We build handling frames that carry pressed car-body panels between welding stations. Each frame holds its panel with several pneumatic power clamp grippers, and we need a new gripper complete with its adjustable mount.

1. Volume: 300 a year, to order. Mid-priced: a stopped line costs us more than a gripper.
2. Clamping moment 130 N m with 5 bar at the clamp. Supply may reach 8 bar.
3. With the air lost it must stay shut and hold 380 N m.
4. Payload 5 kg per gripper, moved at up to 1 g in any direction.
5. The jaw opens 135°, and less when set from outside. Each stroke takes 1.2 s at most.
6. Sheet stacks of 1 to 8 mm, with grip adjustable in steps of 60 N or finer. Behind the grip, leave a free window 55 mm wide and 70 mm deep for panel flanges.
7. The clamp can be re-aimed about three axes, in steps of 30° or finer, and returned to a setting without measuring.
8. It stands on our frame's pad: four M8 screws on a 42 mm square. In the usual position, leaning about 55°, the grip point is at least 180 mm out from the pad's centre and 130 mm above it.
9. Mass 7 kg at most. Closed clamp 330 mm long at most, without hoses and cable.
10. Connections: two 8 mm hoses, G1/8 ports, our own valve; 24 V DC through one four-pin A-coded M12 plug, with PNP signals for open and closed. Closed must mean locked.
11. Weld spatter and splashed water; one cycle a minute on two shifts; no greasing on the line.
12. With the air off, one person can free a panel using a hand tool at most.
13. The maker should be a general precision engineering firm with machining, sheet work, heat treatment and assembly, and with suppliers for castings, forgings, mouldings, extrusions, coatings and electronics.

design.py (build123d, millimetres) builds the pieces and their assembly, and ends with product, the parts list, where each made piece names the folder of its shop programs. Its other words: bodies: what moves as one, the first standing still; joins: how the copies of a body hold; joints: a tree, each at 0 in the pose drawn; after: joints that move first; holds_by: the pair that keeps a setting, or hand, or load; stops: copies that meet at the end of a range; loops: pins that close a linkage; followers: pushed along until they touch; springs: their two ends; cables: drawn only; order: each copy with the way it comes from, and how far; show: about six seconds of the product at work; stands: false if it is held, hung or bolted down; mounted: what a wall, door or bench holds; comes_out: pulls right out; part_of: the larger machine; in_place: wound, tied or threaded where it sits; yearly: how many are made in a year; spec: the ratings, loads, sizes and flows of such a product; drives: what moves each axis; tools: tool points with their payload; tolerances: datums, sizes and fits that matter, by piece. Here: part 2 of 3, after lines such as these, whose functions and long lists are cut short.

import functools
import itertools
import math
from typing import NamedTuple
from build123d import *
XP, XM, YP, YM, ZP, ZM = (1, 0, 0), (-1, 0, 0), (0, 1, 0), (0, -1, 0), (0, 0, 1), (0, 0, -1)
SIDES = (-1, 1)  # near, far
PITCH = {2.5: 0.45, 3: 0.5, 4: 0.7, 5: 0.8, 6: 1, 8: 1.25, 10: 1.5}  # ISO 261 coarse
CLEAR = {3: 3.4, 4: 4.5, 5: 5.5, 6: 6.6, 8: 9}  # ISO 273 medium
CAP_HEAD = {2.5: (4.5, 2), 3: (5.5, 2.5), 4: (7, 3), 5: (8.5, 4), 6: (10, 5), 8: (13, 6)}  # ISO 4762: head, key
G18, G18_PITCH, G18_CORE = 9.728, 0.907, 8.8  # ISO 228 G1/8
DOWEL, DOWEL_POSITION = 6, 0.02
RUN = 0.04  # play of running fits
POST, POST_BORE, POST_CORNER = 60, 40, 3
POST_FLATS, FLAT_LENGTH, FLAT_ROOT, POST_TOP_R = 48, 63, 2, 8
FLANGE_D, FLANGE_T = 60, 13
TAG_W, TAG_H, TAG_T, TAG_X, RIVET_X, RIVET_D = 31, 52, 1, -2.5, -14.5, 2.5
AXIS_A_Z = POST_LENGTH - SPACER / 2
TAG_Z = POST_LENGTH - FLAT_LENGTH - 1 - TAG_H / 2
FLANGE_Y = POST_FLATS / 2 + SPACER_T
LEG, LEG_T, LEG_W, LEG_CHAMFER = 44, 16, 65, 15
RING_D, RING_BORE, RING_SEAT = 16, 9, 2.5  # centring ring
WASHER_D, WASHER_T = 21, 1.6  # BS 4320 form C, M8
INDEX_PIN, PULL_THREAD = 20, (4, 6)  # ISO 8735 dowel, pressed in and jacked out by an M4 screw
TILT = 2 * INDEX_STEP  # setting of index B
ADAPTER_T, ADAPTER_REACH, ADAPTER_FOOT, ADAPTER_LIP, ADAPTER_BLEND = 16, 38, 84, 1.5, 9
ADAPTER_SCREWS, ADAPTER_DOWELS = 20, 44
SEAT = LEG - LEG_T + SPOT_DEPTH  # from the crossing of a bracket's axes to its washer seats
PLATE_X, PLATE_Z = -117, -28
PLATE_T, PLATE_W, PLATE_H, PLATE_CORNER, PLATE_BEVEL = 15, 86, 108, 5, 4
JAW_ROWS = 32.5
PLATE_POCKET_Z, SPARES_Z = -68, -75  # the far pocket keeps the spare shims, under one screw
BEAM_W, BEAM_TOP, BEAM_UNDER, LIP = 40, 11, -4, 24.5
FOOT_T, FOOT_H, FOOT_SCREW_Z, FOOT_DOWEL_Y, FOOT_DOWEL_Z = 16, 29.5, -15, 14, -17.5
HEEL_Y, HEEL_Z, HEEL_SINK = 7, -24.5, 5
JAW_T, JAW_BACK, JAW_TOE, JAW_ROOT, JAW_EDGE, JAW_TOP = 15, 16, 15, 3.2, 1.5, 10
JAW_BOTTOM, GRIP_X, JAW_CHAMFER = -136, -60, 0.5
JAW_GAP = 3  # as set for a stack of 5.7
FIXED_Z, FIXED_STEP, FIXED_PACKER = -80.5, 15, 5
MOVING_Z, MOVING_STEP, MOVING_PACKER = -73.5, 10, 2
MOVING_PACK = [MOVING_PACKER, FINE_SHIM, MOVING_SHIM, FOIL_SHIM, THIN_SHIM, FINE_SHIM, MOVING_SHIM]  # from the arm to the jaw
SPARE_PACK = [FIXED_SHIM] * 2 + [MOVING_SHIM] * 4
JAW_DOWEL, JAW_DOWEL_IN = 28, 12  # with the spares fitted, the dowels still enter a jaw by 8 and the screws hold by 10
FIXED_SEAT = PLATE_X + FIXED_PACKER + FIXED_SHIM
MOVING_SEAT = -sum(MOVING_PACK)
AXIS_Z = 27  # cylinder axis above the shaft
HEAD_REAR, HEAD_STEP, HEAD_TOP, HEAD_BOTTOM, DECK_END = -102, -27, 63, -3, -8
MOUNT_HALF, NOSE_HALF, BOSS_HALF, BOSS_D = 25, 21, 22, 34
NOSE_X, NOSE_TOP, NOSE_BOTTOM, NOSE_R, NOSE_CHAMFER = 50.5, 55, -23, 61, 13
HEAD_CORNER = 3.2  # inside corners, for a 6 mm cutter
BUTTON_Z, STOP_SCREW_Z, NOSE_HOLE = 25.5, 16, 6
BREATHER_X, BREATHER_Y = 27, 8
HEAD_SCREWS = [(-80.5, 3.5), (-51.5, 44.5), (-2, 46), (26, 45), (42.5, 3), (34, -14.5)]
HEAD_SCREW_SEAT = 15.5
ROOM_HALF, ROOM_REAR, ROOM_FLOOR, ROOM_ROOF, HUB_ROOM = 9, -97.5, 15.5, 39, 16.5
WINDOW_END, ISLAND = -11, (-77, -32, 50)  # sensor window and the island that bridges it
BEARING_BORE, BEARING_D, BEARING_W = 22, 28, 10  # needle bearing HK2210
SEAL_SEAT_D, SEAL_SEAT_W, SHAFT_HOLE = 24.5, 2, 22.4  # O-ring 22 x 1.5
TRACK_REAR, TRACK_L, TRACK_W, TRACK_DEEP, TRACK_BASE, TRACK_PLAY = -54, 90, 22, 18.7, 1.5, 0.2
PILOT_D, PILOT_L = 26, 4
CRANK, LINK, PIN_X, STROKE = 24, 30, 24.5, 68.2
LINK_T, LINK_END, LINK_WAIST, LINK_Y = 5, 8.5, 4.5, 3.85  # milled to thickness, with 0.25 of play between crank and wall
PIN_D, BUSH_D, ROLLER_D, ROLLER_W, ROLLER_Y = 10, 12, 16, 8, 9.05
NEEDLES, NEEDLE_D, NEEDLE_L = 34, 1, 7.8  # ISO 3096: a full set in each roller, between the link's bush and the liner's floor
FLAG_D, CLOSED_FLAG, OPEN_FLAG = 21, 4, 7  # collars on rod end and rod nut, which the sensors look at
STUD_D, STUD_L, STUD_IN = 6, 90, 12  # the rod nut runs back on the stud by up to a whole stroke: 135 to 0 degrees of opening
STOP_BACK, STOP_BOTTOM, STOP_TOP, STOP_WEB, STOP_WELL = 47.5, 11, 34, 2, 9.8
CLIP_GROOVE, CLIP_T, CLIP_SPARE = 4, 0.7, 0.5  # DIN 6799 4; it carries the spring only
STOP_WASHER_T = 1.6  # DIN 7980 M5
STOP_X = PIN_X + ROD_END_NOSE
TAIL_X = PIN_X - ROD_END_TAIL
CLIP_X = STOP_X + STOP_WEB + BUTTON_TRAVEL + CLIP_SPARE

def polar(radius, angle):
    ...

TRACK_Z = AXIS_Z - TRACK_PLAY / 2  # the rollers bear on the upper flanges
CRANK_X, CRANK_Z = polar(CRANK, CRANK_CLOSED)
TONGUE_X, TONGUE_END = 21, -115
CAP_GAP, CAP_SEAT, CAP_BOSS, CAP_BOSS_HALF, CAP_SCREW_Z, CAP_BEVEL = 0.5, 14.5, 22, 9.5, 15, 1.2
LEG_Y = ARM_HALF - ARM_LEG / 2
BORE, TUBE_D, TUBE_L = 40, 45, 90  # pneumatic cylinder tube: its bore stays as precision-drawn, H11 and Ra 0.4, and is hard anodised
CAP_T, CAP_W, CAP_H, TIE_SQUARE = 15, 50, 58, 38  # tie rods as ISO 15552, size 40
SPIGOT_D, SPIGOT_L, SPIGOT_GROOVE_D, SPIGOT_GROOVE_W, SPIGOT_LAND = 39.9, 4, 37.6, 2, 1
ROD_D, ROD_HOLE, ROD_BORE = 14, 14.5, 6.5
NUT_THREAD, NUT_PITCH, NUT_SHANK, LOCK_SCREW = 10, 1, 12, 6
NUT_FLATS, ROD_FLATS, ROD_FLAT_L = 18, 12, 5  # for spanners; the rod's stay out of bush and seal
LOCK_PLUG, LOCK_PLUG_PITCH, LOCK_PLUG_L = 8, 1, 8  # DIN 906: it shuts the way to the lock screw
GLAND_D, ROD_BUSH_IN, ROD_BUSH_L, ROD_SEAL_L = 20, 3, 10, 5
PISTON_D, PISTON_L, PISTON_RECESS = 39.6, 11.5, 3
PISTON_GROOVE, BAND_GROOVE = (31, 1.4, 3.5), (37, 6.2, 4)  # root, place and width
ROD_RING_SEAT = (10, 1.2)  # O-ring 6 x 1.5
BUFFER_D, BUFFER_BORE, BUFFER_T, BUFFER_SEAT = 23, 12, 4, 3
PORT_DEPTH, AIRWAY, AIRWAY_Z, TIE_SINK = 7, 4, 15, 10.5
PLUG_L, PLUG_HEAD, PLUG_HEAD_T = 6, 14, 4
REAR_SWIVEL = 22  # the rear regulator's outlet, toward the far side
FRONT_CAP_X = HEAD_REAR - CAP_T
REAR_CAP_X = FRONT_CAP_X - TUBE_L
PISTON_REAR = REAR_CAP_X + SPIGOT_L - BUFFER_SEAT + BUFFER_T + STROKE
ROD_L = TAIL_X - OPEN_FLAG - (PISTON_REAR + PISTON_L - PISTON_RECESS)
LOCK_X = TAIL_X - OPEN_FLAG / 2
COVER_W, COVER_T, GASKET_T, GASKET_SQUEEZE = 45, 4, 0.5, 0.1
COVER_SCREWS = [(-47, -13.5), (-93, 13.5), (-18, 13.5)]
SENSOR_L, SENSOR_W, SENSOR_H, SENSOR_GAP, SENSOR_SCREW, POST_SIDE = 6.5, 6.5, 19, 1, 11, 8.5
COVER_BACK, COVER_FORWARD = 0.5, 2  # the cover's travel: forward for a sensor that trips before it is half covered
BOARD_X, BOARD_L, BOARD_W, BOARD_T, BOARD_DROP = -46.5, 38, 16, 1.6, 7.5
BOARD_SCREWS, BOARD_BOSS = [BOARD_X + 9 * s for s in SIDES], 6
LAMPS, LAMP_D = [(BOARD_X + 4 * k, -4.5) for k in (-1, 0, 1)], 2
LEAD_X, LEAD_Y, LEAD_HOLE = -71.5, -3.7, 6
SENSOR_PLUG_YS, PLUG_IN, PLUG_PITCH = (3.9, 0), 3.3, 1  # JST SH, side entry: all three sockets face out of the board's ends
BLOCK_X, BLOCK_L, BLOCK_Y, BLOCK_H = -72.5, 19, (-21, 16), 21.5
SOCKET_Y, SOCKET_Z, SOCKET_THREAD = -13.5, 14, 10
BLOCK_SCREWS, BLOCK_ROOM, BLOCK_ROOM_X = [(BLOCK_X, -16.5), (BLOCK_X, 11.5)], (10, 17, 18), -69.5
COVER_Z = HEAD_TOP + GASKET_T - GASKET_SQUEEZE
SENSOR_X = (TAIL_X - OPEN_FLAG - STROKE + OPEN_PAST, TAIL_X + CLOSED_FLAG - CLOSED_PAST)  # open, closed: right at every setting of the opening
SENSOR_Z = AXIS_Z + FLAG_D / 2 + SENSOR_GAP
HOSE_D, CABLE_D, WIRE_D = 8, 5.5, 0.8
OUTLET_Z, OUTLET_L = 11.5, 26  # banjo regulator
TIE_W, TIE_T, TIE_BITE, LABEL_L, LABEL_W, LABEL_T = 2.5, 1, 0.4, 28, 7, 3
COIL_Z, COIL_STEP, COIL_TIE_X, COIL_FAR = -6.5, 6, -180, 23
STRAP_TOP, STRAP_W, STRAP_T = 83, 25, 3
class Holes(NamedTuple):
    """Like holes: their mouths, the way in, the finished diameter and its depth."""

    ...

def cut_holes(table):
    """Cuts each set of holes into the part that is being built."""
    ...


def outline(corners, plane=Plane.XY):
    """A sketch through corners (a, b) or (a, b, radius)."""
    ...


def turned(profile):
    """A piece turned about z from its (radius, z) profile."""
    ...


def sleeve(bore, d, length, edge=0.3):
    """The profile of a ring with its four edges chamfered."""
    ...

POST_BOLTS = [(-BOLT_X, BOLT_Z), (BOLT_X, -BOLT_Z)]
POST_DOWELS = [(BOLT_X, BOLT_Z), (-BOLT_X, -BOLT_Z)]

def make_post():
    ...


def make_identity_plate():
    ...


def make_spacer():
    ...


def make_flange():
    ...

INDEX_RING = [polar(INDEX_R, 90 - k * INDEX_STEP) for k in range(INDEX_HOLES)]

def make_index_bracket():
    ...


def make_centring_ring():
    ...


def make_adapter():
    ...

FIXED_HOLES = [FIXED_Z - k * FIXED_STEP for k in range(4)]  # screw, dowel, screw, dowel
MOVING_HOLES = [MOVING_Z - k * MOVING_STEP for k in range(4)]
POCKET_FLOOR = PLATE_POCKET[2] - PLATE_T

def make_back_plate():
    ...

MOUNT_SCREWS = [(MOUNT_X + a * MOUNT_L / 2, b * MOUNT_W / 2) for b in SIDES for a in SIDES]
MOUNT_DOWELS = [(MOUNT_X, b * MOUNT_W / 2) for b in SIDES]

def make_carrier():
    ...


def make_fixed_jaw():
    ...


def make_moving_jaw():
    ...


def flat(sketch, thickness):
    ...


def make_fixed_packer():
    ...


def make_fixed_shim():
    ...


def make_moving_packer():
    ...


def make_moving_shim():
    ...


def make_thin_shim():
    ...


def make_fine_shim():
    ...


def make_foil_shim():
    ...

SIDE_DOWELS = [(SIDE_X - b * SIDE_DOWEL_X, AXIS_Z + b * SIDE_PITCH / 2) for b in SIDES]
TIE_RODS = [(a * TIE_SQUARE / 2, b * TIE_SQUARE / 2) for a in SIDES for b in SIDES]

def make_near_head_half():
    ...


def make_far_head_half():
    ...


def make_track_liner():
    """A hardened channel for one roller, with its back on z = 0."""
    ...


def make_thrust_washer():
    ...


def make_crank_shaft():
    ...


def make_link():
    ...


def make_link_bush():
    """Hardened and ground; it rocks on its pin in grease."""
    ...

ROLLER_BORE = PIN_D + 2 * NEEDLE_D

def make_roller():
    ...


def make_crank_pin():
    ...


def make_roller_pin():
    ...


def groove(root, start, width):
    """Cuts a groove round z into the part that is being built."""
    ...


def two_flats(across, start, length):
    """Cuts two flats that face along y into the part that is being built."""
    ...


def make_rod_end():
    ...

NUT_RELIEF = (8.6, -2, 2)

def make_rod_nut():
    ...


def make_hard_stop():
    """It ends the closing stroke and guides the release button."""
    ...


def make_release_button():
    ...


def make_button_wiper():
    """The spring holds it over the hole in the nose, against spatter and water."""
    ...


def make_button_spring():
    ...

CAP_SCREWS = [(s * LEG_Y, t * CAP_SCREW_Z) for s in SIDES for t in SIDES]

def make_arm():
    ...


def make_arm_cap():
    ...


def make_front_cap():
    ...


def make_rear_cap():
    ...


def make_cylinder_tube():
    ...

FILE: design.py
PISTON_PROFILE = [(0, 0), (PISTON_D / 2 - 0.5, 0), (PISTON_D / 2, 0.5), (PISTON_D / 2, PISTON_L - 0.5), (PISTON_D / 2 - 0.5, PISTON_L), (0, PISTON_L)]
PISTON_HOLES = [
    Holes([(0, 0, PISTON_L)], ZM, ROD_D + 0.05, PISTON_RECESS, "flat", lead=0.3),
    Holes([(0, 0, PISTON_L)], ZM, CLEAR[6], PISTON_L, through=True, sink=(ROD_RING_SEAT[0], PISTON_RECESS + ROD_RING_SEAT[1]), lead=0),
]


def make_piston():
    with BuildPart() as piston:
        revolve(outline(PISTON_PROFILE, Plane.XZ), Axis.Z)
        groove(*PISTON_GROOVE)
        groove(*BAND_GROOVE)
        cut_holes(PISTON_HOLES)
    return piston.part


ROD_PROFILE = [(0, 0), (ROD_D / 2 - 0.4, 0), (ROD_D / 2, 1), (ROD_D / 2, ROD_L - 0.3), (ROD_D / 2 - 0.3, ROD_L), (0, ROD_L)]
ROD_HOLES = [
    Holes([(0, 0, 0)], ZP, 6, 13, "tap", lead=0.2),
    Holes([(0, 0, ROD_L)], ZM, NUT_THREAD, NUT_SHANK + 1.5, "tap", lead=0.2, pitch=NUT_PITCH),
    Holes([(0, 0, ROD_L)], ZM, ROD_BORE, STUD_L - STUD_IN - OPEN_FLAG + 2, lead=0),  # room for the stud; blind, so no air passes
]


def make_piston_rod():
    with BuildPart() as rod:
        revolve(outline(ROD_PROFILE, Plane.XZ), Axis.Z)
        two_flats(ROD_FLATS, ROD_L - ROD_FLAT_L, ROD_FLAT_L)
        cut_holes(ROD_HOLES)
    return rod.part


def buffer_outline():
    with BuildSketch() as sketch:
        Circle(BUFFER_D / 2 + 0.1)
        Circle(BUFFER_BORE / 2, mode=Mode.SUBTRACT)
    return sketch.sketch


def make_buffer():
    return flat(buffer_outline(), BUFFER_T)


# ---------------------------------------------------------------- sensor cover

# Cover, gasket and block keep the clamp's x and y, with their undersides on z = 0.
SENSOR_TOP = SENSOR_Z + SENSOR_H - COVER_Z
SENSOR_SCREW_Z = SENSOR_Z + SENSOR_SCREW - COVER_Z
SENSOR_FIN = SENSOR_SCREW_Z - 4
COVER_SLOTS = [[(x - COVER_FORWARD, y, COVER_T), (x + COVER_BACK, y, COVER_T)] for x, y in COVER_SCREWS]
COVER_HOLES = [
    Holes([(LEAD_X, LEAD_Y, COVER_T)], ZM, LEAD_HOLE, COVER_T, through=True),
    Holes([(x, y, COVER_T) for x, y in LAMPS], ZM, LAMP_D, COVER_T, through=True, lead=0.2),
    Holes([(x, y, 0) for x, y in BLOCK_SCREWS], ZP, CLEAR[3], COVER_T, through=True, lead=1.75),
    Holes([(x, 0, -BOARD_DROP) for x in BOARD_SCREWS], ZP, 2.5, 7.5, "tap", lead=0.2),
    Holes([(x, POST_SIDE, SENSOR_SCREW_Z) for x in SENSOR_X], YM, 3, POST_SIDE - SENSOR_W / 2, "tap", True, lead=0.2),
]


def make_sensor_cover():
    with BuildPart() as cover:
        with BuildSketch():
            with Locations(((HEAD_REAR + DECK_END) / 2, 0)):
                Rectangle(DECK_END - HEAD_REAR, COVER_W)
        extrude(amount=COVER_T)
        for near, bottom in ((-POST_SIDE, SENSOR_TOP), (SENSOR_W / 2, SENSOR_FIN)):  # the sensors' posts, which also guide the cover
            with BuildSketch():
                with Locations(*[(x, near) for x in SENSOR_X]):
                    Rectangle(SENSOR_L, POST_SIDE - near, align=(Align.CENTER, Align.MIN))
            extrude(amount=bottom)
        with BuildSketch():  # the board's bosses
            with Locations(*[(x, 0) for x in BOARD_SCREWS]):
                Circle(BOARD_BOSS / 2)
        extrude(amount=-BOARD_DROP)
        with BuildSketch():  # slotted holes, which set the closed signal
            with Locations(*[(x + (COVER_BACK - COVER_FORWARD) / 2, y) for x, y in COVER_SCREWS]):
                SlotCenterToCenter(COVER_BACK + COVER_FORWARD, CLEAR[5])
        extrude(amount=COVER_T, mode=Mode.SUBTRACT)
        cut_holes(COVER_HOLES)
    return cover.part


def gasket_outline():
    with BuildSketch() as sketch:
        with Locations(((HEAD_REAR + DECK_END) / 2, 0)):
            Rectangle(DECK_END - HEAD_REAR, 2 * NOSE_HALF)
        with Locations(((ROOM_REAR + WINDOW_END) / 2, 0)):
            RectangleRounded(WINDOW_END - ROOM_REAR, 2 * ROOM_HALF, 0.5, mode=Mode.SUBTRACT)
        with Locations(*COVER_SCREWS):
            Circle(CLEAR[5] / 2, mode=Mode.SUBTRACT)
    return sketch.sketch


def make_cover_gasket():
    return flat(gasket_outline(), GASKET_T)


BLOCK_REAR = BLOCK_X - BLOCK_L / 2
BLOCK_HOLES = [
    Holes([(x, y, 0) for x, y in BLOCK_SCREWS], ZP, 3, 7, "tap", lead=0.3),
    Holes([(BLOCK_REAR, SOCKET_Y, SOCKET_Z)], XP, SOCKET_THREAD, 7, "tap", lead=0.3, pitch=1),
    Holes([(BLOCK_REAR, SOCKET_Y, SOCKET_Z)], XP, SOCKET_THREAD - 1, BLOCK_L - 3.5, lead=0),
]


def make_connector_block():
    with BuildPart() as block:
        with BuildSketch():
            with Locations((BLOCK_X, sum(BLOCK_Y) / 2)):
                Rectangle(BLOCK_L, BLOCK_Y[1] - BLOCK_Y[0])
        extrude(amount=BLOCK_H)
        with BuildSketch():  # room for the receptacle's lead
            with Locations((BLOCK_ROOM_X, LEAD_Y)):
                RectangleRounded(*BLOCK_ROOM[:2], HEAD_CORNER)
        extrude(amount=BLOCK_ROOM[2], mode=Mode.SUBTRACT)
        cut_holes(BLOCK_HOLES)
    return block.part


BOARD_HOLE = 2.7


def make_sensor_board():
    with BuildPart() as board:
        with BuildSketch():
            Rectangle(BOARD_L, BOARD_W)
            with Locations(*[(x - BOARD_X, 0) for x in BOARD_SCREWS]):
                Circle(BOARD_HOLE / 2, mode=Mode.SUBTRACT)
        extrude(amount=BOARD_T)
    return board.part


# ---------------------------------------------------------------- bought parts


def shank(d, length):
    tip = min(0.12 * d, 0.6)
    return [(0, -length), (d / 2 - tip, -length), (d / 2, tip - length)]


def socket_head(profile, key, top, depth):
    with BuildPart() as screw:
        revolve(outline(profile, Plane.XZ), Axis.Z)
        with BuildSketch(Plane.XY.offset(top)):
            RegularPolygon(key / 2, 6, major_radius=False)
        extrude(amount=-depth, mode=Mode.SUBTRACT)
    return screw.part


@functools.cache
def make_cap_screw(d, length):
    head, key = CAP_HEAD[d]
    return socket_head(shank(d, length) + [(d / 2, 0), (head / 2, 0), (head / 2, 0.9 * d), (0.45 * head, d), (0, d)], key, d, 0.55 * d)


def make_countersunk_screw(length):
    return socket_head(shank(3, length) + [(1.5, -1.86), (3.36, 0), (0, 0)], 2, 0, 1.3)


def make_set_screw(d, length):
    """Its key is half its diameter."""
    return socket_head(shank(d, length) + [(d / 2, 0), (0, 0)], d / 2, 0, d / 2)


def make_blanking_plug():
    """Its sealing ring lies captive under the head"""
    return socket_head(shank(G18, PLUG_L) + [(G18 / 2, 0), (PLUG_HEAD / 2, 0), (PLUG_HEAD / 2, PLUG_HEAD_T - 0.5), (PLUG_HEAD / 2 - 0.5, PLUG_HEAD_T), (0, PLUG_HEAD_T)], 5, PLUG_HEAD_T, 5)


def hexagon(flats, height):
    """A hexagon with turned corners, in the part that is being built."""
    extrude(hexagon_outline(flats), height)
    corner = flats / math.sqrt(3)
    edge = 0.8 * (corner - flats / 2)
    revolve(outline([(0, 0), (flats / 2 - 0.05, 0), (corner + 0.05, edge), (corner + 0.05, height - edge), (flats / 2 - 0.05, height), (0, height)], Plane.XZ), Axis.Z, mode=Mode.INTERSECT)


def hexagon_outline(flats):
    with BuildSketch() as sketch:
        RegularPolygon(flats / 2, 6, major_radius=False)
    return sketch.sketch


def make_hex_bolt(length):
    with BuildPart() as bolt:
        hexagon(13, 5.3)
        revolve(outline(shank(8, length) + [(4, 0), (0, 0)], Plane.XZ), Axis.Z)
    return bolt.part


def make_nut():
    with BuildPart() as nut:
        hexagon(13, 6.8)
        Hole(4)
    return nut.part


def make_breather():
    with BuildPart() as breather:
        hexagon(10, 5)
        revolve(outline(shank(6, 5) + [(3, 0), (0, 0)], Plane.XZ), Axis.Z)
        with Locations((0, 0, 5)):
            CounterBoreHole(1, 3.3, 2)
    return breather.part


def ring(bore, d, length):
    return turned([(bore / 2, 0), (d / 2, 0), (d / 2, length), (bore / 2, length)])


@functools.cache
def make_dowel(length):
    return turned([(0, 0), (2.4, 0), (3, 0.6), (3, length - 0.6), (2.4, length), (0, length)])


def make_pull_dowel():
    with BuildPart() as dowel:
        add(make_dowel(INDEX_PIN))
        cut_holes([Holes([(0, 0, INDEX_PIN)], ZM, *PULL_THREAD, "tap", lead=0.15)])
    return dowel.part


def make_roller_needles():
    pitch = (ROLLER_BORE - NEEDLE_D) / 2
    with BuildPart() as needles:
        with BuildSketch():
            Circle(pitch + NEEDLE_D / 4)
            Circle(pitch - NEEDLE_D / 4, mode=Mode.SUBTRACT)
            with PolarLocations(pitch, NEEDLES):
                Circle(NEEDLE_D / 2)
        extrude(amount=NEEDLE_L)
    return needles.part


@functools.cache
def make_o_ring(bore, cord):
    with BuildPart() as o_ring:
        Torus((bore + cord) / 2, cord / 2)
    return o_ring.part


def make_needle_cup():
    a, b = BEARING_BORE / 2 + 0.6, BEARING_D / 2
    return turned([(a, 0), (b - 0.5, 0), (b, 0.5), (b, BEARING_W - 0.5), (b - 0.5, BEARING_W), (a, BEARING_W), (a, BEARING_W - 0.9), (b - 1, BEARING_W - 0.9), (b - 1, 0.9), (a, 0.9)])


def make_needle_cage():
    with BuildPart() as cage:
        with BuildSketch(Plane.XY.offset(1)):
            Circle(BEARING_BORE / 2 + 1.4)
            Circle(BEARING_BORE / 2 + 0.6, mode=Mode.SUBTRACT)
            with PolarLocations(BEARING_BORE / 2 + 1, 24):
                Circle(0.99)
        extrude(amount=BEARING_W - 2)
    return cage.part


def make_rod_seal():
    """A U-cup with its lips toward the cylinder, at +z."""
    a, b, h = ROD_D / 2, GLAND_D / 2, ROD_SEAL_L - 0.2
    return turned([(a, 0), (b, 0), (b + 0.25, h), (b - 0.8, h), ((a + b) / 2, h / 2), (a + 0.8, h), (a - 0.25, h)])


def make_piston_seal():
    """A double-acting ring with a sprung waist, and a grease pocket between its two lips."""
    a, b, h = PISTON_GROOVE[0] / 2, BORE / 2, PISTON_GROOVE[2] / 2 - 0.125
    half = [(a - 0.2, h - 0.6), (a + 0.4, h), (a + 1.2, h), ((a + b) / 2, h / 2), (b - 1.2, h), (b - 0.4, h), (b + 0.3, h - 0.7)]
    return turned(half + [(b - 0.2, 0)] + [(r, -z) for r, z in reversed(half)])


def make_wear_band():
    with BuildPart() as wear_band:
        with BuildSketch():
            Circle(BORE / 2 - 0.03)
            Circle(BAND_GROOVE[0] / 2, mode=Mode.SUBTRACT)
            Rectangle(BORE, 1.5, align=(Align.MIN, Align.CENTER), mode=Mode.SUBTRACT)
        extrude(amount=BAND_GROOVE[2] - 0.1)
    return wear_band.part


def make_e_clip():
    with BuildPart() as clip:
        with BuildSketch():
            Circle(4.5)
            Circle(CLIP_GROOVE / 2, mode=Mode.SUBTRACT)
            add(outline([(0, -1.67), (1.5, -1.67), (5, -2.5), (5, 2.5), (1.5, 1.67), (0, 1.67)]), mode=Mode.SUBTRACT)
        extrude(amount=CLIP_T)
    return clip.part


def make_drive_rivet():
    with BuildPart() as rivet:
        with BuildSketch(Plane.XZ):
            with BuildLine():
                Polyline((0, 2.4), (0, -6), (1, -6), (RIVET_D / 2 + 0.01, -5.5), (RIVET_D / 2 + 0.01, 0), (3, 0))
                RadiusArc((3, 0), (0, 2.4), -3.1)
            make_face()
        revolve(axis=Axis.Z)
    return rivet.part


@functools.cache
def make_regulator():
    """A banjo flow regulator: its thread points to -z, its push-in outlet to +x."""
    stem = shank(G18, 5.5) + [(G18 / 2, 0), (6.9, 0), (6.9, 4.5), (6.4, 5), (6.9, 5.5), (6.9, 19), (5.5, 19), (5.5, 24.5), (4.5, 26), (0, 26)]
    outlet = [(0, 0), (5, 0), (5, 9), (6.6, 10), (6.6, 19), (6.1, 19.3), (6.6, 19.6), (6.6, 23), (5, 23), (5, 24.5), (6.2, 24.5), (6.2, OUTLET_L), (0, OUTLET_L)]
    across = Plane((0, 0, OUTLET_Z), ZP, YP)
    with BuildPart() as head:
        hexagon(12, 4.5)
    with BuildPart() as regulator:
        revolve(outline(stem, Plane.XZ), Axis.Z)
        with Locations((0, 0, 20)):
            add(head.part)
        revolve(outline(outlet, across), Axis((0, 0, OUTLET_Z), XP))
        with Locations((0, 0, 26)):
            Box(1.2, 14, 3, mode=Mode.SUBTRACT)
        cut_holes([Holes([(0, 0, -5.5)], ZP, 5, OUTLET_Z + 8, lead=0), Holes([(OUTLET_L, 0, OUTLET_Z)], XM, AIRWAY, OUTLET_L, sink=(HOSE_D + 0.1, 15), lead=0)])
    return regulator.part


def make_sensor():
    with BuildPart() as sensor:
        Box(SENSOR_L, SENSOR_W, SENSOR_H, align=(Align.CENTER, Align.CENTER, Align.MIN))
        chamfer(sensor.edges().filter_by(Axis.Z), 0.5)
        with Locations(Plane((0, -SENSOR_W / 2, SENSOR_SCREW), z_dir=YM)):
            Hole(1.6)
    return sensor.part


def make_light_pipe():
    return turned([(0, -COVER_T - 5), (LAMP_D / 2 - 0.03, -COVER_T - 5), (LAMP_D / 2 - 0.03, 0), (1.5, 0), (1.5, 0.4), (1, 0.8), (0, 0.8)])


def make_grommet():
    a, b = 1.6, LEAD_HOLE / 2 + 0.1
    with BuildPart() as grommet:
        revolve(outline([(a + 0.5, -1), (b + 0.7, -1), (b + 0.7, 0), (b, 0), (b, COVER_T - 0.6), (b - 0.6, COVER_T), (a + 0.5, COVER_T), (a, COVER_T - 0.5), (a, -0.5)], Plane.XZ), Axis.Z)
        Box(LEAD_HOLE, 0.2, 3 * COVER_T, align=(Align.MIN, Align.CENTER, Align.CENTER), mode=Mode.SUBTRACT)  # slit: it goes round a lead that has its plug on
    return grommet.part


def make_receptacle():
    """IEC 61076-2-101 M12, A-coded, with four pins and a key."""
    with BuildPart() as receptacle:
        revolve(outline([(1.5, -6), (5, -6), (5, 0), (5.5, 0), (5.5, 4), (6, 4.5), (6, 14), (4.2, 14), (4.2, 5), (0, 5), (0, -3), (1.5, -3)], Plane.XZ), Axis.Z)
        with BuildSketch(Plane.XY.offset(5)):
            with PolarLocations(2.5, 4):
                Circle(0.5)
            with PolarLocations(4.2, 1, 45):
                Circle(0.7)
        extrude(amount=6)
    return receptacle.part


def make_plug():
    with BuildPart() as plug:
        nose = [(0, 6), (4.1, 6), (4.1, 14.5), (5.5, 14.5), (5.5, 16), (4.5, 16), (4.5, 17.5)]
        grip = [(6.5, 17.5, 0.5), (6.5, 23), (6.8, 23.5), (6.8, 30, 20), (4.5, 44), (4.5, 49), (4.9, 50), (4.9, 53, 1.5)]
        revolve(outline(nose + grip + [(CABLE_D / 2, 53), (CABLE_D / 2, 45), (0, 45)], Plane.XZ), Axis.Z)
        for rib in (44.5, 46, 47.5):  # strain relief
            groove(8.4, rib, 0.6)
        with BuildSketch(Plane.XY.offset(6)):
            with PolarLocations(2.5, 4):
                Circle(0.52)
            with PolarLocations(4.2, 1, 45):
                Circle(0.8)
        extrude(amount=6, mode=Mode.SUBTRACT)
    return plug.part


def make_coupling_nut():
    with BuildPart() as nut:
        revolve(outline([(6, 4.5), (6.6, 4.5), (7.1, 5.5), (7.1, 15), (6.6, 15.5), (6.6, 17.4), (4.6, 17.4), (4.6, 16), (6, 16)], Plane.XZ), Axis.Z)
        with BuildSketch(Plane.XY.offset(8)):
            with PolarLocations(7.2, 24):
                Rectangle(0.6, 0.6, rotation=45)
        extrude(amount=8, mode=Mode.SUBTRACT)
    return nut.part


def band(circles, thickness):
    """A closed band drawn tight round circles (x, y, radius)."""
    with BuildSketch() as sketch:
        for grow, mode in ((thickness, Mode.ADD), (0, Mode.SUBTRACT)):
            normals = []
            for (x0, y0, r0), (x1, y1, r1) in zip(circles, circles[1:] + circles[:1]):
                normals.append(math.degrees(math.atan2(y1 - y0, x1 - x0) - math.acos((r0 - r1) / math.hypot(x1 - x0, y1 - y0))))
            rim = [[Vector(x, y) + Vector(polar(r + grow, a)) for a in (before, before + (after - before) % 360 / 2, after)] for (x, y, r), before, after in zip(circles, normals[-1:] + normals, normals)]
            edges = [e for arc, following in zip(rim, rim[1:] + rim[:1]) for e in (Edge.make_three_point_arc(*arc), Edge.make_line(arc[2], following[0]))]
            add(Face(Wire(edges)), mode=mode)
    return sketch.sketch


def cable_tie(circles, head):
    with BuildPart() as tie:
        extrude(band(circles, TIE_T), TIE_W / 2, both=True)
        with Locations(head):
            Box(3.6, 3.6, 4.5)
    return tie.part


def make_label_tie(d):
    """Round a line of diameter d and the label holder on its +x side."""
    r, aside = (d - TIE_BITE) / 2, LABEL_W / 2 - 0.3
    corners = [(r + LABEL_T - 0.3, s * aside, 0.45) for s in SIDES]
    if d < LABEL_W:  # the holder is wider than the line
        corners = [(r + 0.3, -aside, 0.46), *corners, (r + 0.3, aside, 0.46)]
    return cable_tie([(0, 0, r + 0.1), *corners], (1.5, -max(d, LABEL_W) / 2 - 2.2))


def make_coil_tie():
    r = CABLE_D / 2 + 0.1
    return cable_tie([(0, 0, r), (-COIL_STEP, 0, r)], (-COIL_STEP, -r - 2))


def make_rod_tie():
    """It hangs the coil's three strands from a tie rod."""
    r, drop, aside = CABLE_D / 2 + 0.1, COIL_Z - AXIS_Z + TIE_SQUARE / 2, TIE_SQUARE / 2 - COIL_FAR
    return cable_tie([(0, 0, 3), (drop - 2 * COIL_STEP, aside, r), (drop, aside - 0.01, r)], (drop - COIL_STEP, aside - r - 2))


def make_label_holder():
    with BuildPart() as holder:
        with BuildSketch():
            RectangleRounded(LABEL_T, LABEL_W, 0.5)
            Rectangle(LABEL_T - 1.4, LABEL_W - 1.4, mode=Mode.SUBTRACT)
        extrude(amount=LABEL_L / 2, both=True)
    return holder.part


def make_cable_marker():
    with BuildPart() as marker:
        with BuildSketch():
            Circle(CABLE_D / 2 + 0.9)
            with Locations((CABLE_D / 2 + 3.2, 0)):
                RectangleRounded(6, 3, 0.5)
                Rectangle(4.6, 1.6, mode=Mode.SUBTRACT)
            Circle(CABLE_D / 2 + 0.2, mode=Mode.SUBTRACT)
        extrude(amount=LABEL_L / 2, both=True)
    return marker.part


HOSE_X, HOSE_YS, CABLE_Y = -(POST + HOSE_D) / 2 - 0.2, (-26, -12), (POST + CABLE_D) / 2 + 0.2


def make_strap():
    c, r = POST / 2 - POST_CORNER, POST_CORNER
    round_about = [(c, -c, r), (c, c, r), (0, CABLE_Y, CABLE_D / 2 + 0.1), (-c, c, r), (HOSE_X, HOSE_YS[1], HOSE_D / 2 + 0.11), (HOSE_X, HOSE_YS[0], HOSE_D / 2 + 0.1)]
    with BuildPart() as strap:
        extrude(band(round_about, STRAP_T), STRAP_W)
    return strap.part


# ---------------------------------------------------------------- places

FLANGE_FACE = FLANGE_Y + FLANGE_T
BRACKET_ONE = Location(Plane((0, FLANGE_FACE + LEG, AXIS_A_Z), YP, XP))
BRACKET_TWO = Pos(2 * LEG, FLANGE_FACE + LEG, AXIS_A_Z) * Rot(-TILT, 0, 0)
AXIS_C_X, AXIS_C_Z = PLATE_X - PLATE_T - ADAPTER_REACH, PLATE_Z - ADAPTER_T
CLAMP = BRACKET_TWO * Pos(-AXIS_C_X, 0, LEG - AXIS_C_Z)
INDEX_FACES = [(BRACKET_ONE, XM), (BRACKET_TWO, XM), (BRACKET_TWO, ZP)]  # A, B, C: the bracket that the screw's head bears on, and the way the screw points
INDEX_PINS = [(-LEG, -INDEX_RING[0][1], -INDEX_RING[0][0]), (-LEG, -INDEX_RING[6][1], -INDEX_RING[6][0]), (*INDEX_RING[0], LEG)]


def at(point, z=ZP, x=None, frame=CLAMP):
    """A place in the clamp's frame, or another, with its z along the way given."""
    return frame * Location(Plane(origin=point, x_dir=x, z_dir=z))


def point(*xyz, frame=CLAMP):
    return [round(v, 4) for v in (frame * Pos(*xyz)).position]


def way(direction, frame=CLAMP):
    return [round(v, 6) for v in Vector((frame * Pos(*direction)).position) - frame.position]


def on_axis(k, distance, outward=False):
    """On index axis k, so far from its bracket's origin toward the index face."""
    frame, toward = INDEX_FACES[k]
    return at(Vector(toward) * distance, Vector(toward) * (1 if outward else -1), frame=frame)


def on_rod(x, z=XP):
    return at((x, 0, AXIS_Z), z, ZP)


def link_place(side, along=0):
    lean = Vector(PIN_X - CRANK_X, 0, AXIS_Z - CRANK_Z).normalized()
    return at(Vector(CRANK_X, side * LINK_Y, CRANK_Z) + lean * along, (0, side, 0), lean)


WORLD = Location()
PORT_X = (FRONT_CAP_X + CAP_T / 2, REAR_CAP_X - CAP_T / 2)
PORT_WAYS = (XM, (*polar(1, 180 - REAR_SWIVEL), 0))
PORT_Z = AXIS_Z + CAP_H / 2
SOCKET = at((BLOCK_REAR, SOCKET_Y, COVER_Z + COVER_T + SOCKET_Z), XM, ZP)
BOARD_Z = COVER_Z - BOARD_DROP - BOARD_T
LOCK_TOP = (LOCK_X, STUD_D / 2 + LOCK_SCREW, AXIS_Z)
PIN_WAYS = (XP, XM, ZM)  # the way out of each index pin, in its bracket's frame
MOVING_LEAVES = [at((-x, 0, MOVING_Z), XP, YP) for x in itertools.accumulate(MOVING_PACK)]
SPARE_LEAVES = [at((PLATE_X + POCKET_FLOOR - x, JAW_ROWS / 2, PLATE_Z + SPARES_Z + 2 * FIXED_STEP), XP, YP) for x in itertools.accumulate(SPARE_PACK)]

# The lines' ways: through the clamp's frame first, then down the post.
HOSE_SEAT = [Vector(x, 0, PORT_Z + OUTLET_Z) + Vector(outlet) * (OUTLET_L - 14) for x, outlet in zip(PORT_X, PORT_WAYS)]
FRONT_LABEL, REAR_LABEL, CABLE_LABEL = ((-176, -6, 67), (-10, -2, 0)), ((-256, 14, 64.5), (-10, 2, -2)), ((-182, -17, 73), (-10, -2, -4))
MARKER, MARKER_WAY = (-151, SOCKET_Y - 0.5, 80), (-20, -1, -2)
COIL_TIES = [((-192, -28, COIL_Z), (-4, 10, 0)), ((-111, -23, COIL_Z), (-4, -10, 0))]


def on_line(spot, along, up=ZP):
    """On a line, with z along it and x toward up."""
    along, up = Vector(along).normalized(), Vector(up)
    return at(spot, along, up - along * up.dot(along))


LABELS = [(on_line(*CABLE_LABEL), CABLE_D), (on_line(*FRONT_LABEL), HOSE_D), (on_line(*REAR_LABEL, (0, -1, -2)), HOSE_D)]

if __name__ == "__main__":
    washer, centring_ring, index_pin = ring(8.4, WASHER_D, WASHER_T), make_centring_ring(), make_pull_dowel()
    link_bush, roller, roller_needles = make_link_bush(), make_roller(), make_roller_needles()
    fixed_shim, moving_shim, fine_shim = make_fixed_shim(), make_moving_shim(), make_fine_shim()
    post_bolt, liner, thrust_washer, needle_cup, needle_cage = make_hex_bolt(65), make_track_liner(), make_thrust_washer(), make_needle_cup(), make_needle_cage()
    sensor, light_pipe, block_screw = make_sensor(), make_light_pipe(), make_countersunk_screw(10)
    label_holder, hose_tie, coil_tie = make_label_holder(), make_label_tie(HOSE_D), make_coil_tie()

    assembly = Compound(children=[
        WORLD * make_post(),  # Post-1
        at((TAG_X, -POST / 2, TAG_Z), YM, XP, WORLD) * make_identity_plate(),  # Identity plate-1
        at((RIVET_X, -POST / 2 - TAG_T, TAG_Z), YM, XP, WORLD) * make_drive_rivet(),  # Drive rivet-1
        at((0, POST_FLATS / 2, AXIS_A_Z), YP, XM, WORLD) * make_spacer(),  # Spacer-1
        at((0, FLANGE_Y, AXIS_A_Z), YP, XM, WORLD) * make_flange(),  # Flange-1
        *[at((x, POST_FLATS / 2 - 6, AXIS_A_Z + z), YP, frame=WORLD) * make_dowel(36) for x, z in POST_DOWELS],  # Spacer dowel
        *[at((x, -POST_FLATS / 2, AXIS_A_Z + z), YM, frame=WORLD) * washer for x, z in POST_BOLTS],  # Post washer
        *[at((x, -POST_FLATS / 2 - WASHER_T, AXIS_A_Z + z), YM, (4, 0, -1), WORLD) * post_bolt for x, z in POST_BOLTS],  # Post bolt
        *[place * make_index_bracket() for place in (BRACKET_ONE, BRACKET_TWO)],  # Index bracket
        *[on_axis(k, LEG + RING_SEAT - 0.1) * centring_ring for k in range(3)],  # Centring ring
        *[at(Vector(pin) - Vector(out) * INDEX_PIN / 2, out, frame=frame) * index_pin for pin, out, (frame, _) in zip(INDEX_PINS, PIN_WAYS, INDEX_FACES)],  # Index pin
        *[place * washer for place in [on_axis(k, SEAT) for k in range(3)] + [on_axis(1, 2 * LEG - SEAT, True)]],  # Index washer
        on_axis(2, SEAT - WASHER_T) * make_cap_screw(8, 30),  # Index screw-1
        *[on_axis(k, SEAT - WASHER_T) * make_cap_screw(8, 45) for k in (1, 0)],  # Index bolt
        on_axis(1, 2 * LEG - SEAT + WASHER_T, True) * make_nut(),  # Index nut-1
        at((AXIS_C_X, 0, AXIS_C_Z), x=XP) * make_adapter(),  # Adapter-1
        *[at((PLATE_X - PLATE_T - 8, s * ADAPTER_DOWELS / 2, PLATE_Z - ADAPTER_T / 2), XP) * make_dowel(16) for s in SIDES],  # Adapter dowel
        at((PLATE_X, 0, PLATE_Z), x=XP) * make_back_plate(),  # Back plate-1
        *[at((PLATE_X - 6.5, s * ADAPTER_SCREWS / 2, PLATE_Z - ADAPTER_T / 2), XP) * make_cap_screw(6, 20) for s in SIDES],  # Adapter screw
        at((PLATE_X, 0, PLATE_Z), x=XP) * make_carrier(),  # Carrier-1
        *[at((PLATE_X - 12, s * FOOT_DOWEL_Y, PLATE_Z + FOOT_DOWEL_Z), XP) * make_dowel(24) for s in SIDES],  # Carrier dowel
        at((PLATE_X + FOOT_T, 0, PLATE_Z + FOOT_SCREW_Z), XP) * make_cap_screw(8, 30),  # Carrier screw-1
        *[at((PLATE_X - PLATE_T + HEEL_SINK, s * HEEL_Y, PLATE_Z + HEEL_Z), XM) * make_cap_screw(6, 20) for s in SIDES],  # Heel screw
        *[at((x, y, HEAD_BOTTOM - 10)) * make_dowel(16) for x, y in MOUNT_DOWELS],  # Mount dowel
        *[at((x, y, PLATE_Z + BEAM_UNDER), ZM) * make_cap_screw(6, 40) for x, y in MOUNT_SCREWS],  # Mount screw
        at((PLATE_X, 0, FIXED_Z), XP, YP) * make_fixed_packer(),  # Fixed packer-1
        *[place * fixed_shim for place in (at((PLATE_X + FIXED_PACKER, 0, FIXED_Z), XP, YP), *SPARE_LEAVES[:2])],  # Fixed shim
        at((PLATE_X + POCKET_FLOOR - sum(SPARE_PACK), JAW_ROWS / 2, PLATE_Z + SPARES_Z), XM) * make_cap_screw(6, 12),  # Spare shim screw-1
        at((FIXED_SEAT, 0, FIXED_Z), x=XP) * make_fixed_jaw(),  # Fixed jaw-1
        *[at((FIXED_SEAT + JAW_DOWEL_IN, 0, z), XM) * make_dowel(JAW_DOWEL) for z in FIXED_HOLES[1::2]],  # Fixed jaw dowel
        *[at((FIXED_SEAT + JAW_BACK, 0, z), XP) * make_cap_screw(8, 35) for z in FIXED_HOLES[::2]],  # Fixed jaw screw
        CLAMP * make_near_head_half(),  # Near head half-1
        CLAMP * make_far_head_half(),  # Far head half-1
        *[at((x, 1 - MOUNT_HALF, z), YP) * make_dowel(45) for x, z in SIDE_DOWELS],  # Head dowel
        *[at((x, HEAD_SCREW_SEAT, z), YP) * make_cap_screw(5, 25) for x, z in HEAD_SCREWS],  # Head screw
        at((BREATHER_X, BREATHER_Y, NOSE_BOTTOM), ZM, XP) * make_breather(),  # Breather-1
        at((LOCK_X - STROKE, MOUNT_HALF, AXIS_Z), YP) * make_set_screw(LOCK_PLUG, LOCK_PLUG_L),  # Lock plug-1
        *[at((TRACK_REAR + TRACK_L / 2, s * TRACK_DEEP, TRACK_Z), (0, -s, 0), XP) * liner for s in SIDES],  # Track liner
        *[at((0, s * ROOM_HALF, 0), (0, s, 0)) * needle_cup for s in SIDES],  # Needle cup
        *[at((0, s * ROOM_HALF, 0), (0, s, 0)) * needle_cage for s in SIDES],  # Needle cage
        *[at((0, s * (ROOM_HALF + BEARING_W + SEAL_SEAT_W / 2), 0), YP) * make_o_ring(22, 1.5) for s in SIDES],  # Shaft seal
        *[at((0, s * ROOM_HALF, 0), (0, -s, 0)) * thrust_washer for s in SIDES],  # Thrust washer
        CLAMP * make_crank_shaft(),  # Crank shaft-1
        at((CRANK_X, 0, CRANK_Z), YP) * make_crank_pin(),  # Crank pin-1
        *[link_place(s) * make_link() for s in SIDES],  # Link
        *[link_place(s, along) * link_bush for s in SIDES for along in (0, LINK)],  # Link bush
        at((PIN_X, 0, AXIS_Z), YP) * make_roller_pin(),  # Roller pin-1
        *[at((PIN_X, s * ROLLER_Y, AXIS_Z), (0, s, 0)) * roller for s in SIDES],  # Roller
        *[at((PIN_X, s * (ROLLER_Y + (ROLLER_W - NEEDLE_L) / 2), AXIS_Z), (0, s, 0)) * roller_needles for s in SIDES],  # Roller needles
        on_rod(PIN_X) * make_rod_end(),  # Rod end-1
        on_rod(TAIL_X + STUD_IN - STUD_L, XM) * make_set_screw(STUD_D, STUD_L),  # Rod stud-1
        on_rod(TAIL_X - OPEN_FLAG) * make_rod_nut(),  # Rod nut-1
        at(LOCK_TOP, YP) * make_set_screw(4, LOCK_SCREW),  # Rod lock screw-1
        at((STOP_X, 0, BUTTON_Z), x=XP) * make_hard_stop(),  # Hard stop-1
        at((NOSE_X, 0, STOP_SCREW_Z), XP) * ring(5.1, 8.8, STOP_WASHER_T),  # Stop washer-1
        at((NOSE_X + STOP_WASHER_T, 0, STOP_SCREW_Z), XP) * make_cap_screw(5, 10),  # Stop screw-1
        at((STOP_X, 0, BUTTON_Z), XP) * make_release_button(),  # Release button-1
        at((CLIP_X, 0, BUTTON_Z), XP, ZP) * make_e_clip(),  # Button clip-1
        at((CLIP_X + CLIP_T, 0, BUTTON_Z), XP) * make_button_spring(),  # Button spring-1
        at((STOP_BACK, 0, BUTTON_Z), XM) * make_button_wiper(),  # Button wiper-1
        CLAMP * make_arm(),  # Arm-1
        *[at((0, s * LEG_Y, 0), x=XP) * make_arm_cap() for s in SIDES],  # Arm cap
        *[at((-CAP_SEAT, y, z), XM) * make_cap_screw(5, 25) for y, z in CAP_SCREWS],  # Arm cap screw
        MOVING_LEAVES[0] * make_moving_packer(),  # Moving packer-1
        *[place * moving_shim for place in (MOVING_LEAVES[2], MOVING_LEAVES[6], *SPARE_LEAVES[2:])],  # Moving shim
        MOVING_LEAVES[4] * make_thin_shim(),  # Thin shim-1
        *[place * fine_shim for place in (MOVING_LEAVES[1], MOVING_LEAVES[5])],  # Fine shim
        MOVING_LEAVES[3] * make_foil_shim(),  # Foil shim-1
        at((MOVING_SEAT, 0, MOVING_Z), x=XM) * make_moving_jaw(),  # Moving jaw-1
        *[at((MOVING_SEAT - JAW_DOWEL_IN, 0, z), XP) * make_dowel(JAW_DOWEL) for z in MOVING_HOLES[1::2]],  # Moving jaw dowel
        *[at((TONGUE_X, 0, z), XP) * make_cap_screw(6, 40) for z in MOVING_HOLES[::2]],  # Moving jaw screw
        on_rod(FRONT_CAP_X, XM) * make_front_cap(),  # Front cap-1
        on_rod(HEAD_REAR + PILOT_L - ROD_BUSH_IN, XM) * turned(sleeve(ROD_D + RUN, GLAND_D + 0.04, ROD_BUSH_L, 0.4)),  # Rod bush-1
        on_rod(HEAD_REAR + PILOT_L - ROD_BUSH_IN - ROD_BUSH_L, XM) * make_rod_seal(),  # Rod seal-1
        on_rod(REAR_CAP_X) * make_cylinder_tube(),  # Cylinder tube-1
        on_rod(REAR_CAP_X) * make_rear_cap(),  # Rear cap-1
        *[on_rod(x + s * (SPIGOT_LAND + SPIGOT_GROOVE_W / 2)) * make_o_ring(37.5, 1.5) for x, s in ((FRONT_CAP_X, -1), (REAR_CAP_X, 1))],  # Tube seal
        on_rod(REAR_CAP_X + SPIGOT_L - BUFFER_SEAT) * make_buffer(),  # Buffer-1
        on_rod(REAR_CAP_X - CAP_T + PLUG_HEAD_T, XM) * make_blanking_plug(),  # Blanking plug-1
        *[at((REAR_CAP_X - CAP_T + TIE_SINK, y, AXIS_Z + z), XM) * make_cap_screw(6, 120) for y, z in TIE_RODS],  # Tie rod
        on_rod(PISTON_REAR) * make_piston(),  # Piston-1
        on_rod(PISTON_REAR + PISTON_GROOVE[1] + PISTON_GROOVE[2] / 2) * make_piston_seal(),  # Piston seal-1
        on_rod(PISTON_REAR + BAND_GROOVE[1] + 0.05) * make_wear_band(),  # Wear band-1
        on_rod(PISTON_REAR + PISTON_L - PISTON_RECESS - ROD_RING_SEAT[1] / 2) * make_o_ring(6, 1.5),  # Piston core seal-1
        on_rod(PISTON_REAR, XM) * make_cap_screw(6, 20),  # Piston screw-1
        on_rod(PISTON_REAR + PISTON_L - PISTON_RECESS) * make_piston_rod(),  # Piston rod-1
        *[at((x, 0, PORT_Z), ZP, outlet) * make_regulator() for x, outlet in zip(PORT_X, PORT_WAYS)],  # Flow regulator
        at((0, 0, HEAD_TOP - GASKET_SQUEEZE / 2), x=XP) * make_cover_gasket(),  # Cover gasket-1
        at((0, 0, COVER_Z), x=XP) * make_sensor_cover(),  # Sensor cover-1
        *[at((x, y, COVER_Z + COVER_T)) * make_cap_screw(5, 12) for x, y in COVER_SCREWS],  # Cover screw
        *[at((x, 0, SENSOR_Z), x=XP) * sensor for x in SENSOR_X],  # Sensor
        *[at((x, -SENSOR_W / 2, SENSOR_Z + SENSOR_SCREW), YM) * make_cap_screw(3, 12) for x in SENSOR_X],  # Sensor screw
        at((BOARD_X, 0, BOARD_Z), x=XP) * make_sensor_board(),  # Sensor board-1
        *[at((x, 0, BOARD_Z), ZM) * make_cap_screw(2.5, 8) for x in BOARD_SCREWS],  # Board screw
        *[at((x, y, COVER_Z + COVER_T)) * light_pipe for x, y in LAMPS],  # Light pipe
        at((LEAD_X, LEAD_Y, COVER_Z)) * make_grommet(),  # Grommet-1
        at((0, 0, COVER_Z + COVER_T), x=XP) * make_connector_block(),  # Connector block-1
        *[at((x, y, COVER_Z + 0.09), ZM) * block_screw for x, y in BLOCK_SCREWS],  # Block screw
        SOCKET * make_receptacle(),  # Receptacle-1
        SOCKET * make_plug(),  # Plug-1
        SOCKET * make_coupling_nut(),  # Coupling nut-1
        on_line(MARKER, MARKER_WAY, (0, -1, -2)) * make_cable_marker(),  # Cable marker-1
        *[place * Pos((d - TIE_BITE + LABEL_T) / 2, 0, 0) * label_holder for place, d in LABELS],  # Label holder
        LABELS[0][0] * make_label_tie(CABLE_D),  # Cable label tie-1
        *[place * hose_tie for place, d in LABELS[1:]],  # Hose label tie
        *[on_line(*tie) * coil_tie for tie in COIL_TIES],  # Coil tie
        at((COIL_TIE_X, TIE_SQUARE / 2, AXIS_Z - TIE_SQUARE / 2), XP, ZP) * make_rod_tie(),  # Rod tie-1
        Pos(0, 0, STRAP_TOP - STRAP_W) * make_strap(),  # Strap-1
    ])


def copies(name, *numbers):
    return [f"{name}-{n}" for n in numbers or (1,)]


def one(*names):
    return [f"{name}-1" for name in names]


def made(name, material, finish, **more):
    return {name: {"folder": name.lower().replace(" ", "_"), "material": material, "finish": finish, **more}}


def bought(name, what, finish=None, **more):
    return {name: {"bought": what, **({"finish": finish} if finish else {}), **more}}


def thread(male, d, pitch, start, end):
    return {"male": male, "d": d, "pitch": pitch, "from": [0, 0, start], "to": [0, 0, end]}


def dowelled(table):
    """Dowel holes keep their spacing within 0.02 either way."""
    return {"general": "ISO 2768-mK", "features": [{"at": list(Vector(spot) + Vector(h.way) * DOWEL / 2), "size": "H7", "position": DOWEL_POSITION} for h in table if h.d == DOWEL and h.kind == "ream" for spot in h.spots]}


def put(names, direction, travel, frame=CLAMP):
    return {"put": names, "from": way(direction, frame), "travel": travel}


def group(name, *steps):
    return {"group": name, "steps": list(steps)}


def tied(names):
    return {"put": names, "in_place": "tied"}


def line(d, finish, *stations):
    """A line through stations (body, frame, place[, direction]); without a direction it runs on smoothly."""
    spots = [Vector(point(*place, frame=frame)) for _, frame, place, *_ in stations]
    through = []
    for k, (body, frame, _, *given) in enumerate(stations):
        heading = Vector(way(given[0], frame)) if given else (spots[k + 1] - spots[k]).normalized() + (spots[k] - spots[k - 1]).normalized()
        through.append([body, [round(v, 2) for v in spots[k]], [round(v, 3) for v in heading.normalized()]])
    return {"d": d, "finish": finish, "through": through}


def on_clamp(*stations):
    return [("clamp", CLAMP, *(s if isinstance(s[0], (tuple, Vector)) else (s,))) for s in stations]


def down_post(x, y):
    return [("post", WORLD, (x, y, z), ZM) for z in (STRAP_TOP + 2, 2)]


def straight(middle, along):
    return [(Vector(middle) + Vector(along).normalized() * s * LABEL_L / 2, along) for s in (-1, 0, 1)]


def coil_turn(drop):
    (left, left_way), (right, right_way) = [((x, y, z - drop), along) for (x, y, z), along in COIL_TIES]
    return [((-124, 17, COIL_Z - drop), (10, -6, 0)), (right, right_way), ((-156, -55, COIL_Z - drop), XM), (left, left_way), ((COIL_TIE_X, COIL_FAR, COIL_Z - drop), (10, 2, 0))]


def lead_core(k, colour):
    """From pin k + 1 of the receptacle, through the grommet, to the same pin of J1."""
    a, b = polar(WIRE_D, 90 * k + 45)
    return line(WIRE_D, f"{colour} plastic", ("clamp", SOCKET, (a, b, -3.2), ZM),
                *on_clamp((-71.5 + a, -8.5 + b, COVER_Z + 16 + a), *[((LEAD_X + a, LEAD_Y + b, COVER_Z + z), ZM) for z in (6, -1)], ((BOARD_X - BOARD_L / 2 + 1, LEAD_Y + (1.5 - k) * PLUG_PITCH, WIRE_Z), XP)))


def sensor_core(side, x, plug_y, k, colour):
    inward, y = (-side, 0, 0), side * k * PLUG_PITCH
    start, end = x - side * SENSOR_L / 2, BOARD_X + side * (BOARD_L / 2 - 1)
    return line(WIRE_D, f"{colour} plastic", *on_clamp(((start, y, WIRE_Z - 0.6), inward), (((start + end) / 2, y + plug_y, WIRE_Z + 0.5), inward), ((end, y + plug_y, WIRE_Z), inward)))


BRIGHT, DULL, HARD_BLACK, BLACK_STEEL = "aluminium", "#9f9c96 aluminium", "#403f3a anodised aluminium", "blackened steel"
ALU, TOUGH, BALL_STEEL = "aluminium 6061-T6", "alloy steel 42CrMo4", "bearing steel 100Cr6"
PISTON_AREA = math.pi * BORE**2 / 4
GRIP, GRIP_FORCE = point(GRIP_X + JAW_GAP / 2, 0, JAW_BOTTOM + JAW_TOE / 2), 1040
WIRE_Z = BOARD_Z + BOARD_T + 1.3
INDEX_SET = {"index A": 0, "index B": 0, "index C": 0}
PIN_NAMES, PIN_OUT = ("pin A", "pin B", "pin C"), INDEX_PIN / 2 + 2
SCREW_NAMES, SLACKEN, UNSCREW = ("screw A", "nut B", "screw C"), 180, 4680
SETTING = round(360 * STROKE / PITCH[STUD_D])

product = {
    "name": "Pneumatic power clamp gripper on index brackets",
    "yearly": 300,
    "part_of": "car-body handling frame",
    "stands": False,
    "mounted": ["Post-1"],
    "pieces": {
        **made("Post", "aluminium 6063-T6", DULL),
        **made("Identity plate", "stainless steel 304", "#8c8a86 stainless steel"),
        **made("Spacer", ALU, DULL),
        **made("Flange", ALU, BRIGHT),
        **made("Index bracket", ALU, BRIGHT),
        **made("Centring ring", "free-cutting steel 11SMnPb30", BLACK_STEEL),
        **made("Adapter", ALU, BRIGHT),
        **made("Back plate", ALU, BRIGHT),
        **made("Carrier", "aluminium 7075-T6", BRIGHT),
        **made("Fixed packer", "mild steel S235", BLACK_STEEL),
        **made("Fixed shim", "spring steel", BLACK_STEEL),
        **made("Fixed jaw", TOUGH, BLACK_STEEL),
        **made("Near head half", ALU, HARD_BLACK),
        **made("Far head half", ALU, HARD_BLACK),
        **made("Track liner", "tool steel O1", "steel"),
        **made("Thrust washer", "phosphor bronze", "bronze"),
        **made("Crank shaft", "case-hardening steel 16MnCr5", "#7d7264 steel"),
        **made("Crank pin", BALL_STEEL, "steel"),
        **made("Link", TOUGH, BLACK_STEEL),
        **made("Roller pin", BALL_STEEL, "steel"),
        **made("Roller", BALL_STEEL, "steel"),
        **made("Rod end", TOUGH, BLACK_STEEL),
        **made("Rod nut", "steel C45", BLACK_STEEL, threads=[thread(True, NUT_THREAD, NUT_PITCH, -NUT_SHANK, NUT_RELIEF[1])]),
        **made("Hard stop", "steel C45", "steel"),
        **made("Release button", TOUGH, "steel"),
        **made("Button spring", "spring steel", "steel"),
        **made("Button wiper", "rubber NBR", "black rubber"),
        **made("Arm", TOUGH, BLACK_STEEL),
        **made("Arm cap", TOUGH, BLACK_STEEL),
        **made("Moving packer", "mild steel S235", BLACK_STEEL),
        **made("Moving shim", "spring steel", "steel"),
        **made("Thin shim", "spring steel", "steel"),
        **made("Fine shim", "spring steel", "steel"),
        **made("Foil shim", "spring steel", "steel"),
        **made("Moving jaw", TOUGH, BLACK_STEEL),
        **made("Front cap", ALU, HARD_BLACK),
        **made("Rear cap", ALU, HARD_BLACK),
        **made("Cylinder tube", "aluminium 6063-T6", BRIGHT),
        **made("Buffer", "rubber NBR", "black rubber"),
        **made("Piston", ALU, BRIGHT),
        **made("Piston rod", "hardened shaft steel", "chrome", threads=[thread(False, NUT_THREAD, NUT_PITCH, ROD_L, ROD_L - ROD_HOLES[1].depth)]),
        **made("Cover gasket", "rubber NBR", "black rubber"),
        **made("Sensor cover", ALU, HARD_BLACK),
        **made("Sensor board", "FR4", "green plastic"),
        **made("Connector block", ALU, BRIGHT),
        **made("Link bush", BALL_STEEL, "steel"),
        **bought("Drive rivet", "knurled hammer-drive rivet with round head, 2.5 x 6", "brass", material="brass", grams=0.5),
        **bought("Spacer dowel", "ISO2338 6x36"),
        **bought("Post washer", "BS 4320 form C washer M8", "zinc steel", material="steel", grams=3.6),
        **bought("Post bolt", "ISO4017 M8x65", "zinc steel"),
        **bought("Index pin", "ISO 8735 hardened and ground dowel 6 m6 x 20 with M4 pulling thread", "steel", material="steel", grams=3.7),
        **bought("Index washer", "BS 4320 form C washer M8", "zinc steel", material="steel", grams=3.6),
        **bought("Index screw", "ISO4762 M8x30", BLACK_STEEL),
        **bought("Index bolt", "ISO4762 M8x45", BLACK_STEEL),
        **bought("Index nut", "ISO4032 M8", BLACK_STEEL),
        **bought("Adapter dowel", "ISO2338 6x16"),
        **bought("Adapter screw", "ISO4762 M6x20", BLACK_STEEL),
        **bought("Carrier dowel", "ISO2338 6x24"),
        **bought("Carrier screw", "ISO4762 M8x30", BLACK_STEEL),
        **bought("Heel screw", "ISO4762 M6x20", BLACK_STEEL),
        **bought("Spare shim screw", "ISO4762 M6x12", BLACK_STEEL),
        **bought("Mount dowel", "ISO2338 6x16"),
        **bought("Mount screw", "ISO4762 M6x40", BLACK_STEEL),
        **bought("Fixed jaw dowel", "ISO2338 6x28"),
        **bought("Fixed jaw screw", "ISO4762 M8x35", BLACK_STEEL),
        **bought("Head dowel", "ISO2338 6x45"),
        **bought("Head screw", "ISO4762 M5x25", BLACK_STEEL),
        **bought("Breather", "sintered breather vent M6", "chrome", material="brass", grams=4, threads=[thread(True, 6, 1, 0, -5)]),
        **bought("Lock plug", "DIN 906 taper socket plug M8 x 1", "zinc steel", material="steel", grams=2.5, threads=[thread(True, LOCK_PLUG, LOCK_PLUG_PITCH, 0, -LOCK_PLUG_L)]),
        **bought("Needle cup", "needle bearing HK2210", "steel", material="steel", grams=7),
        **bought("Needle cage", "needle bearing HK2210", "steel", material="steel", grams=6),
        **bought("Shaft seal", "ORING 22x1.5", material="rubber NBR"),
        **bought("Roller needles", "set of 34 needle rollers ISO 3096 1 x 7.8, grade 2", "steel", material="steel", grams=1.6),
        **bought("Rod stud", "DIN 913 socket set screw M6 x 90", BLACK_STEEL, material="steel", grams=15.5, threads=[thread(True, STUD_D, PITCH[STUD_D], 0, -STUD_L)]),
        **bought("Rod lock screw", "socket set screw M4 x 6 with brass tip", BLACK_STEEL, material="steel", grams=0.4, threads=[thread(True, 4, PITCH[4], 0, -LOCK_SCREW)]),
        **bought("Stop washer", "DIN 7980 spring washer M5", BLACK_STEEL, material="steel", grams=0.4),
        **bought("Stop screw", "ISO4762 M5x10", BLACK_STEEL),
        **bought("Button clip", "DIN6799 4"),
        **bought("Arm cap screw", "ISO4762 M5x25", BLACK_STEEL),
        **bought("Moving jaw dowel", "ISO2338 6x28"),
        **bought("Moving jaw screw", "ISO4762 M6x40", BLACK_STEEL),
        **bought("Rod bush", "sintered bronze bush ISO 2795 14 x 20 x 10", "bronze", material="sintered bronze", grams=10.5),
        **bought("Rod seal", "pneumatic rod seal 14 x 20 x 4.8, polyurethane", "green rubber", material="TPU", grams=0.7),
        **bought("Tube seal", "ORING 37.5x1.5", material="rubber NBR"),
        **bought("Blanking plug", "socket plug G1/8 with collar and captive NBR sealing ring", "zinc steel", material="steel", grams=7, threads=[thread(True, G18, G18_PITCH, 0, -PLUG_L)]),
        **bought("Tie rod", "ISO4762 M6x120", BLACK_STEEL),
        **bought("Piston seal", "double-acting pneumatic piston lip seal 40 x 31 x 3.25, NBR", "black rubber", material="rubber NBR", grams=1.7),
        **bought("Wear band", "split PTFE wear band 40 x 37 x 3.9", "brown plastic", material="PTFE", grams=1.5, flexible=True),
        **bought("Piston core seal", "ORING 6x1.5", material="rubber NBR"),
        **bought("Piston screw", "ISO4762 M6x20", BLACK_STEEL),
        **bought("Flow regulator", "banjo flow regulator G1/8, push-in 8 mm, 10 bar", "nickel", material="brass", grams=38, threads=[thread(True, G18, G18_PITCH, 0, -5.5)]),
        **bought("Cover screw", "ISO4762 M5x12", BLACK_STEEL),
        **bought("Sensor", "inductive sensor 6.5 mm, 2 mm range, PNP, 10-30 V DC 150 mA, with keyed plug", "yellow plastic", material="PBT", grams=3),
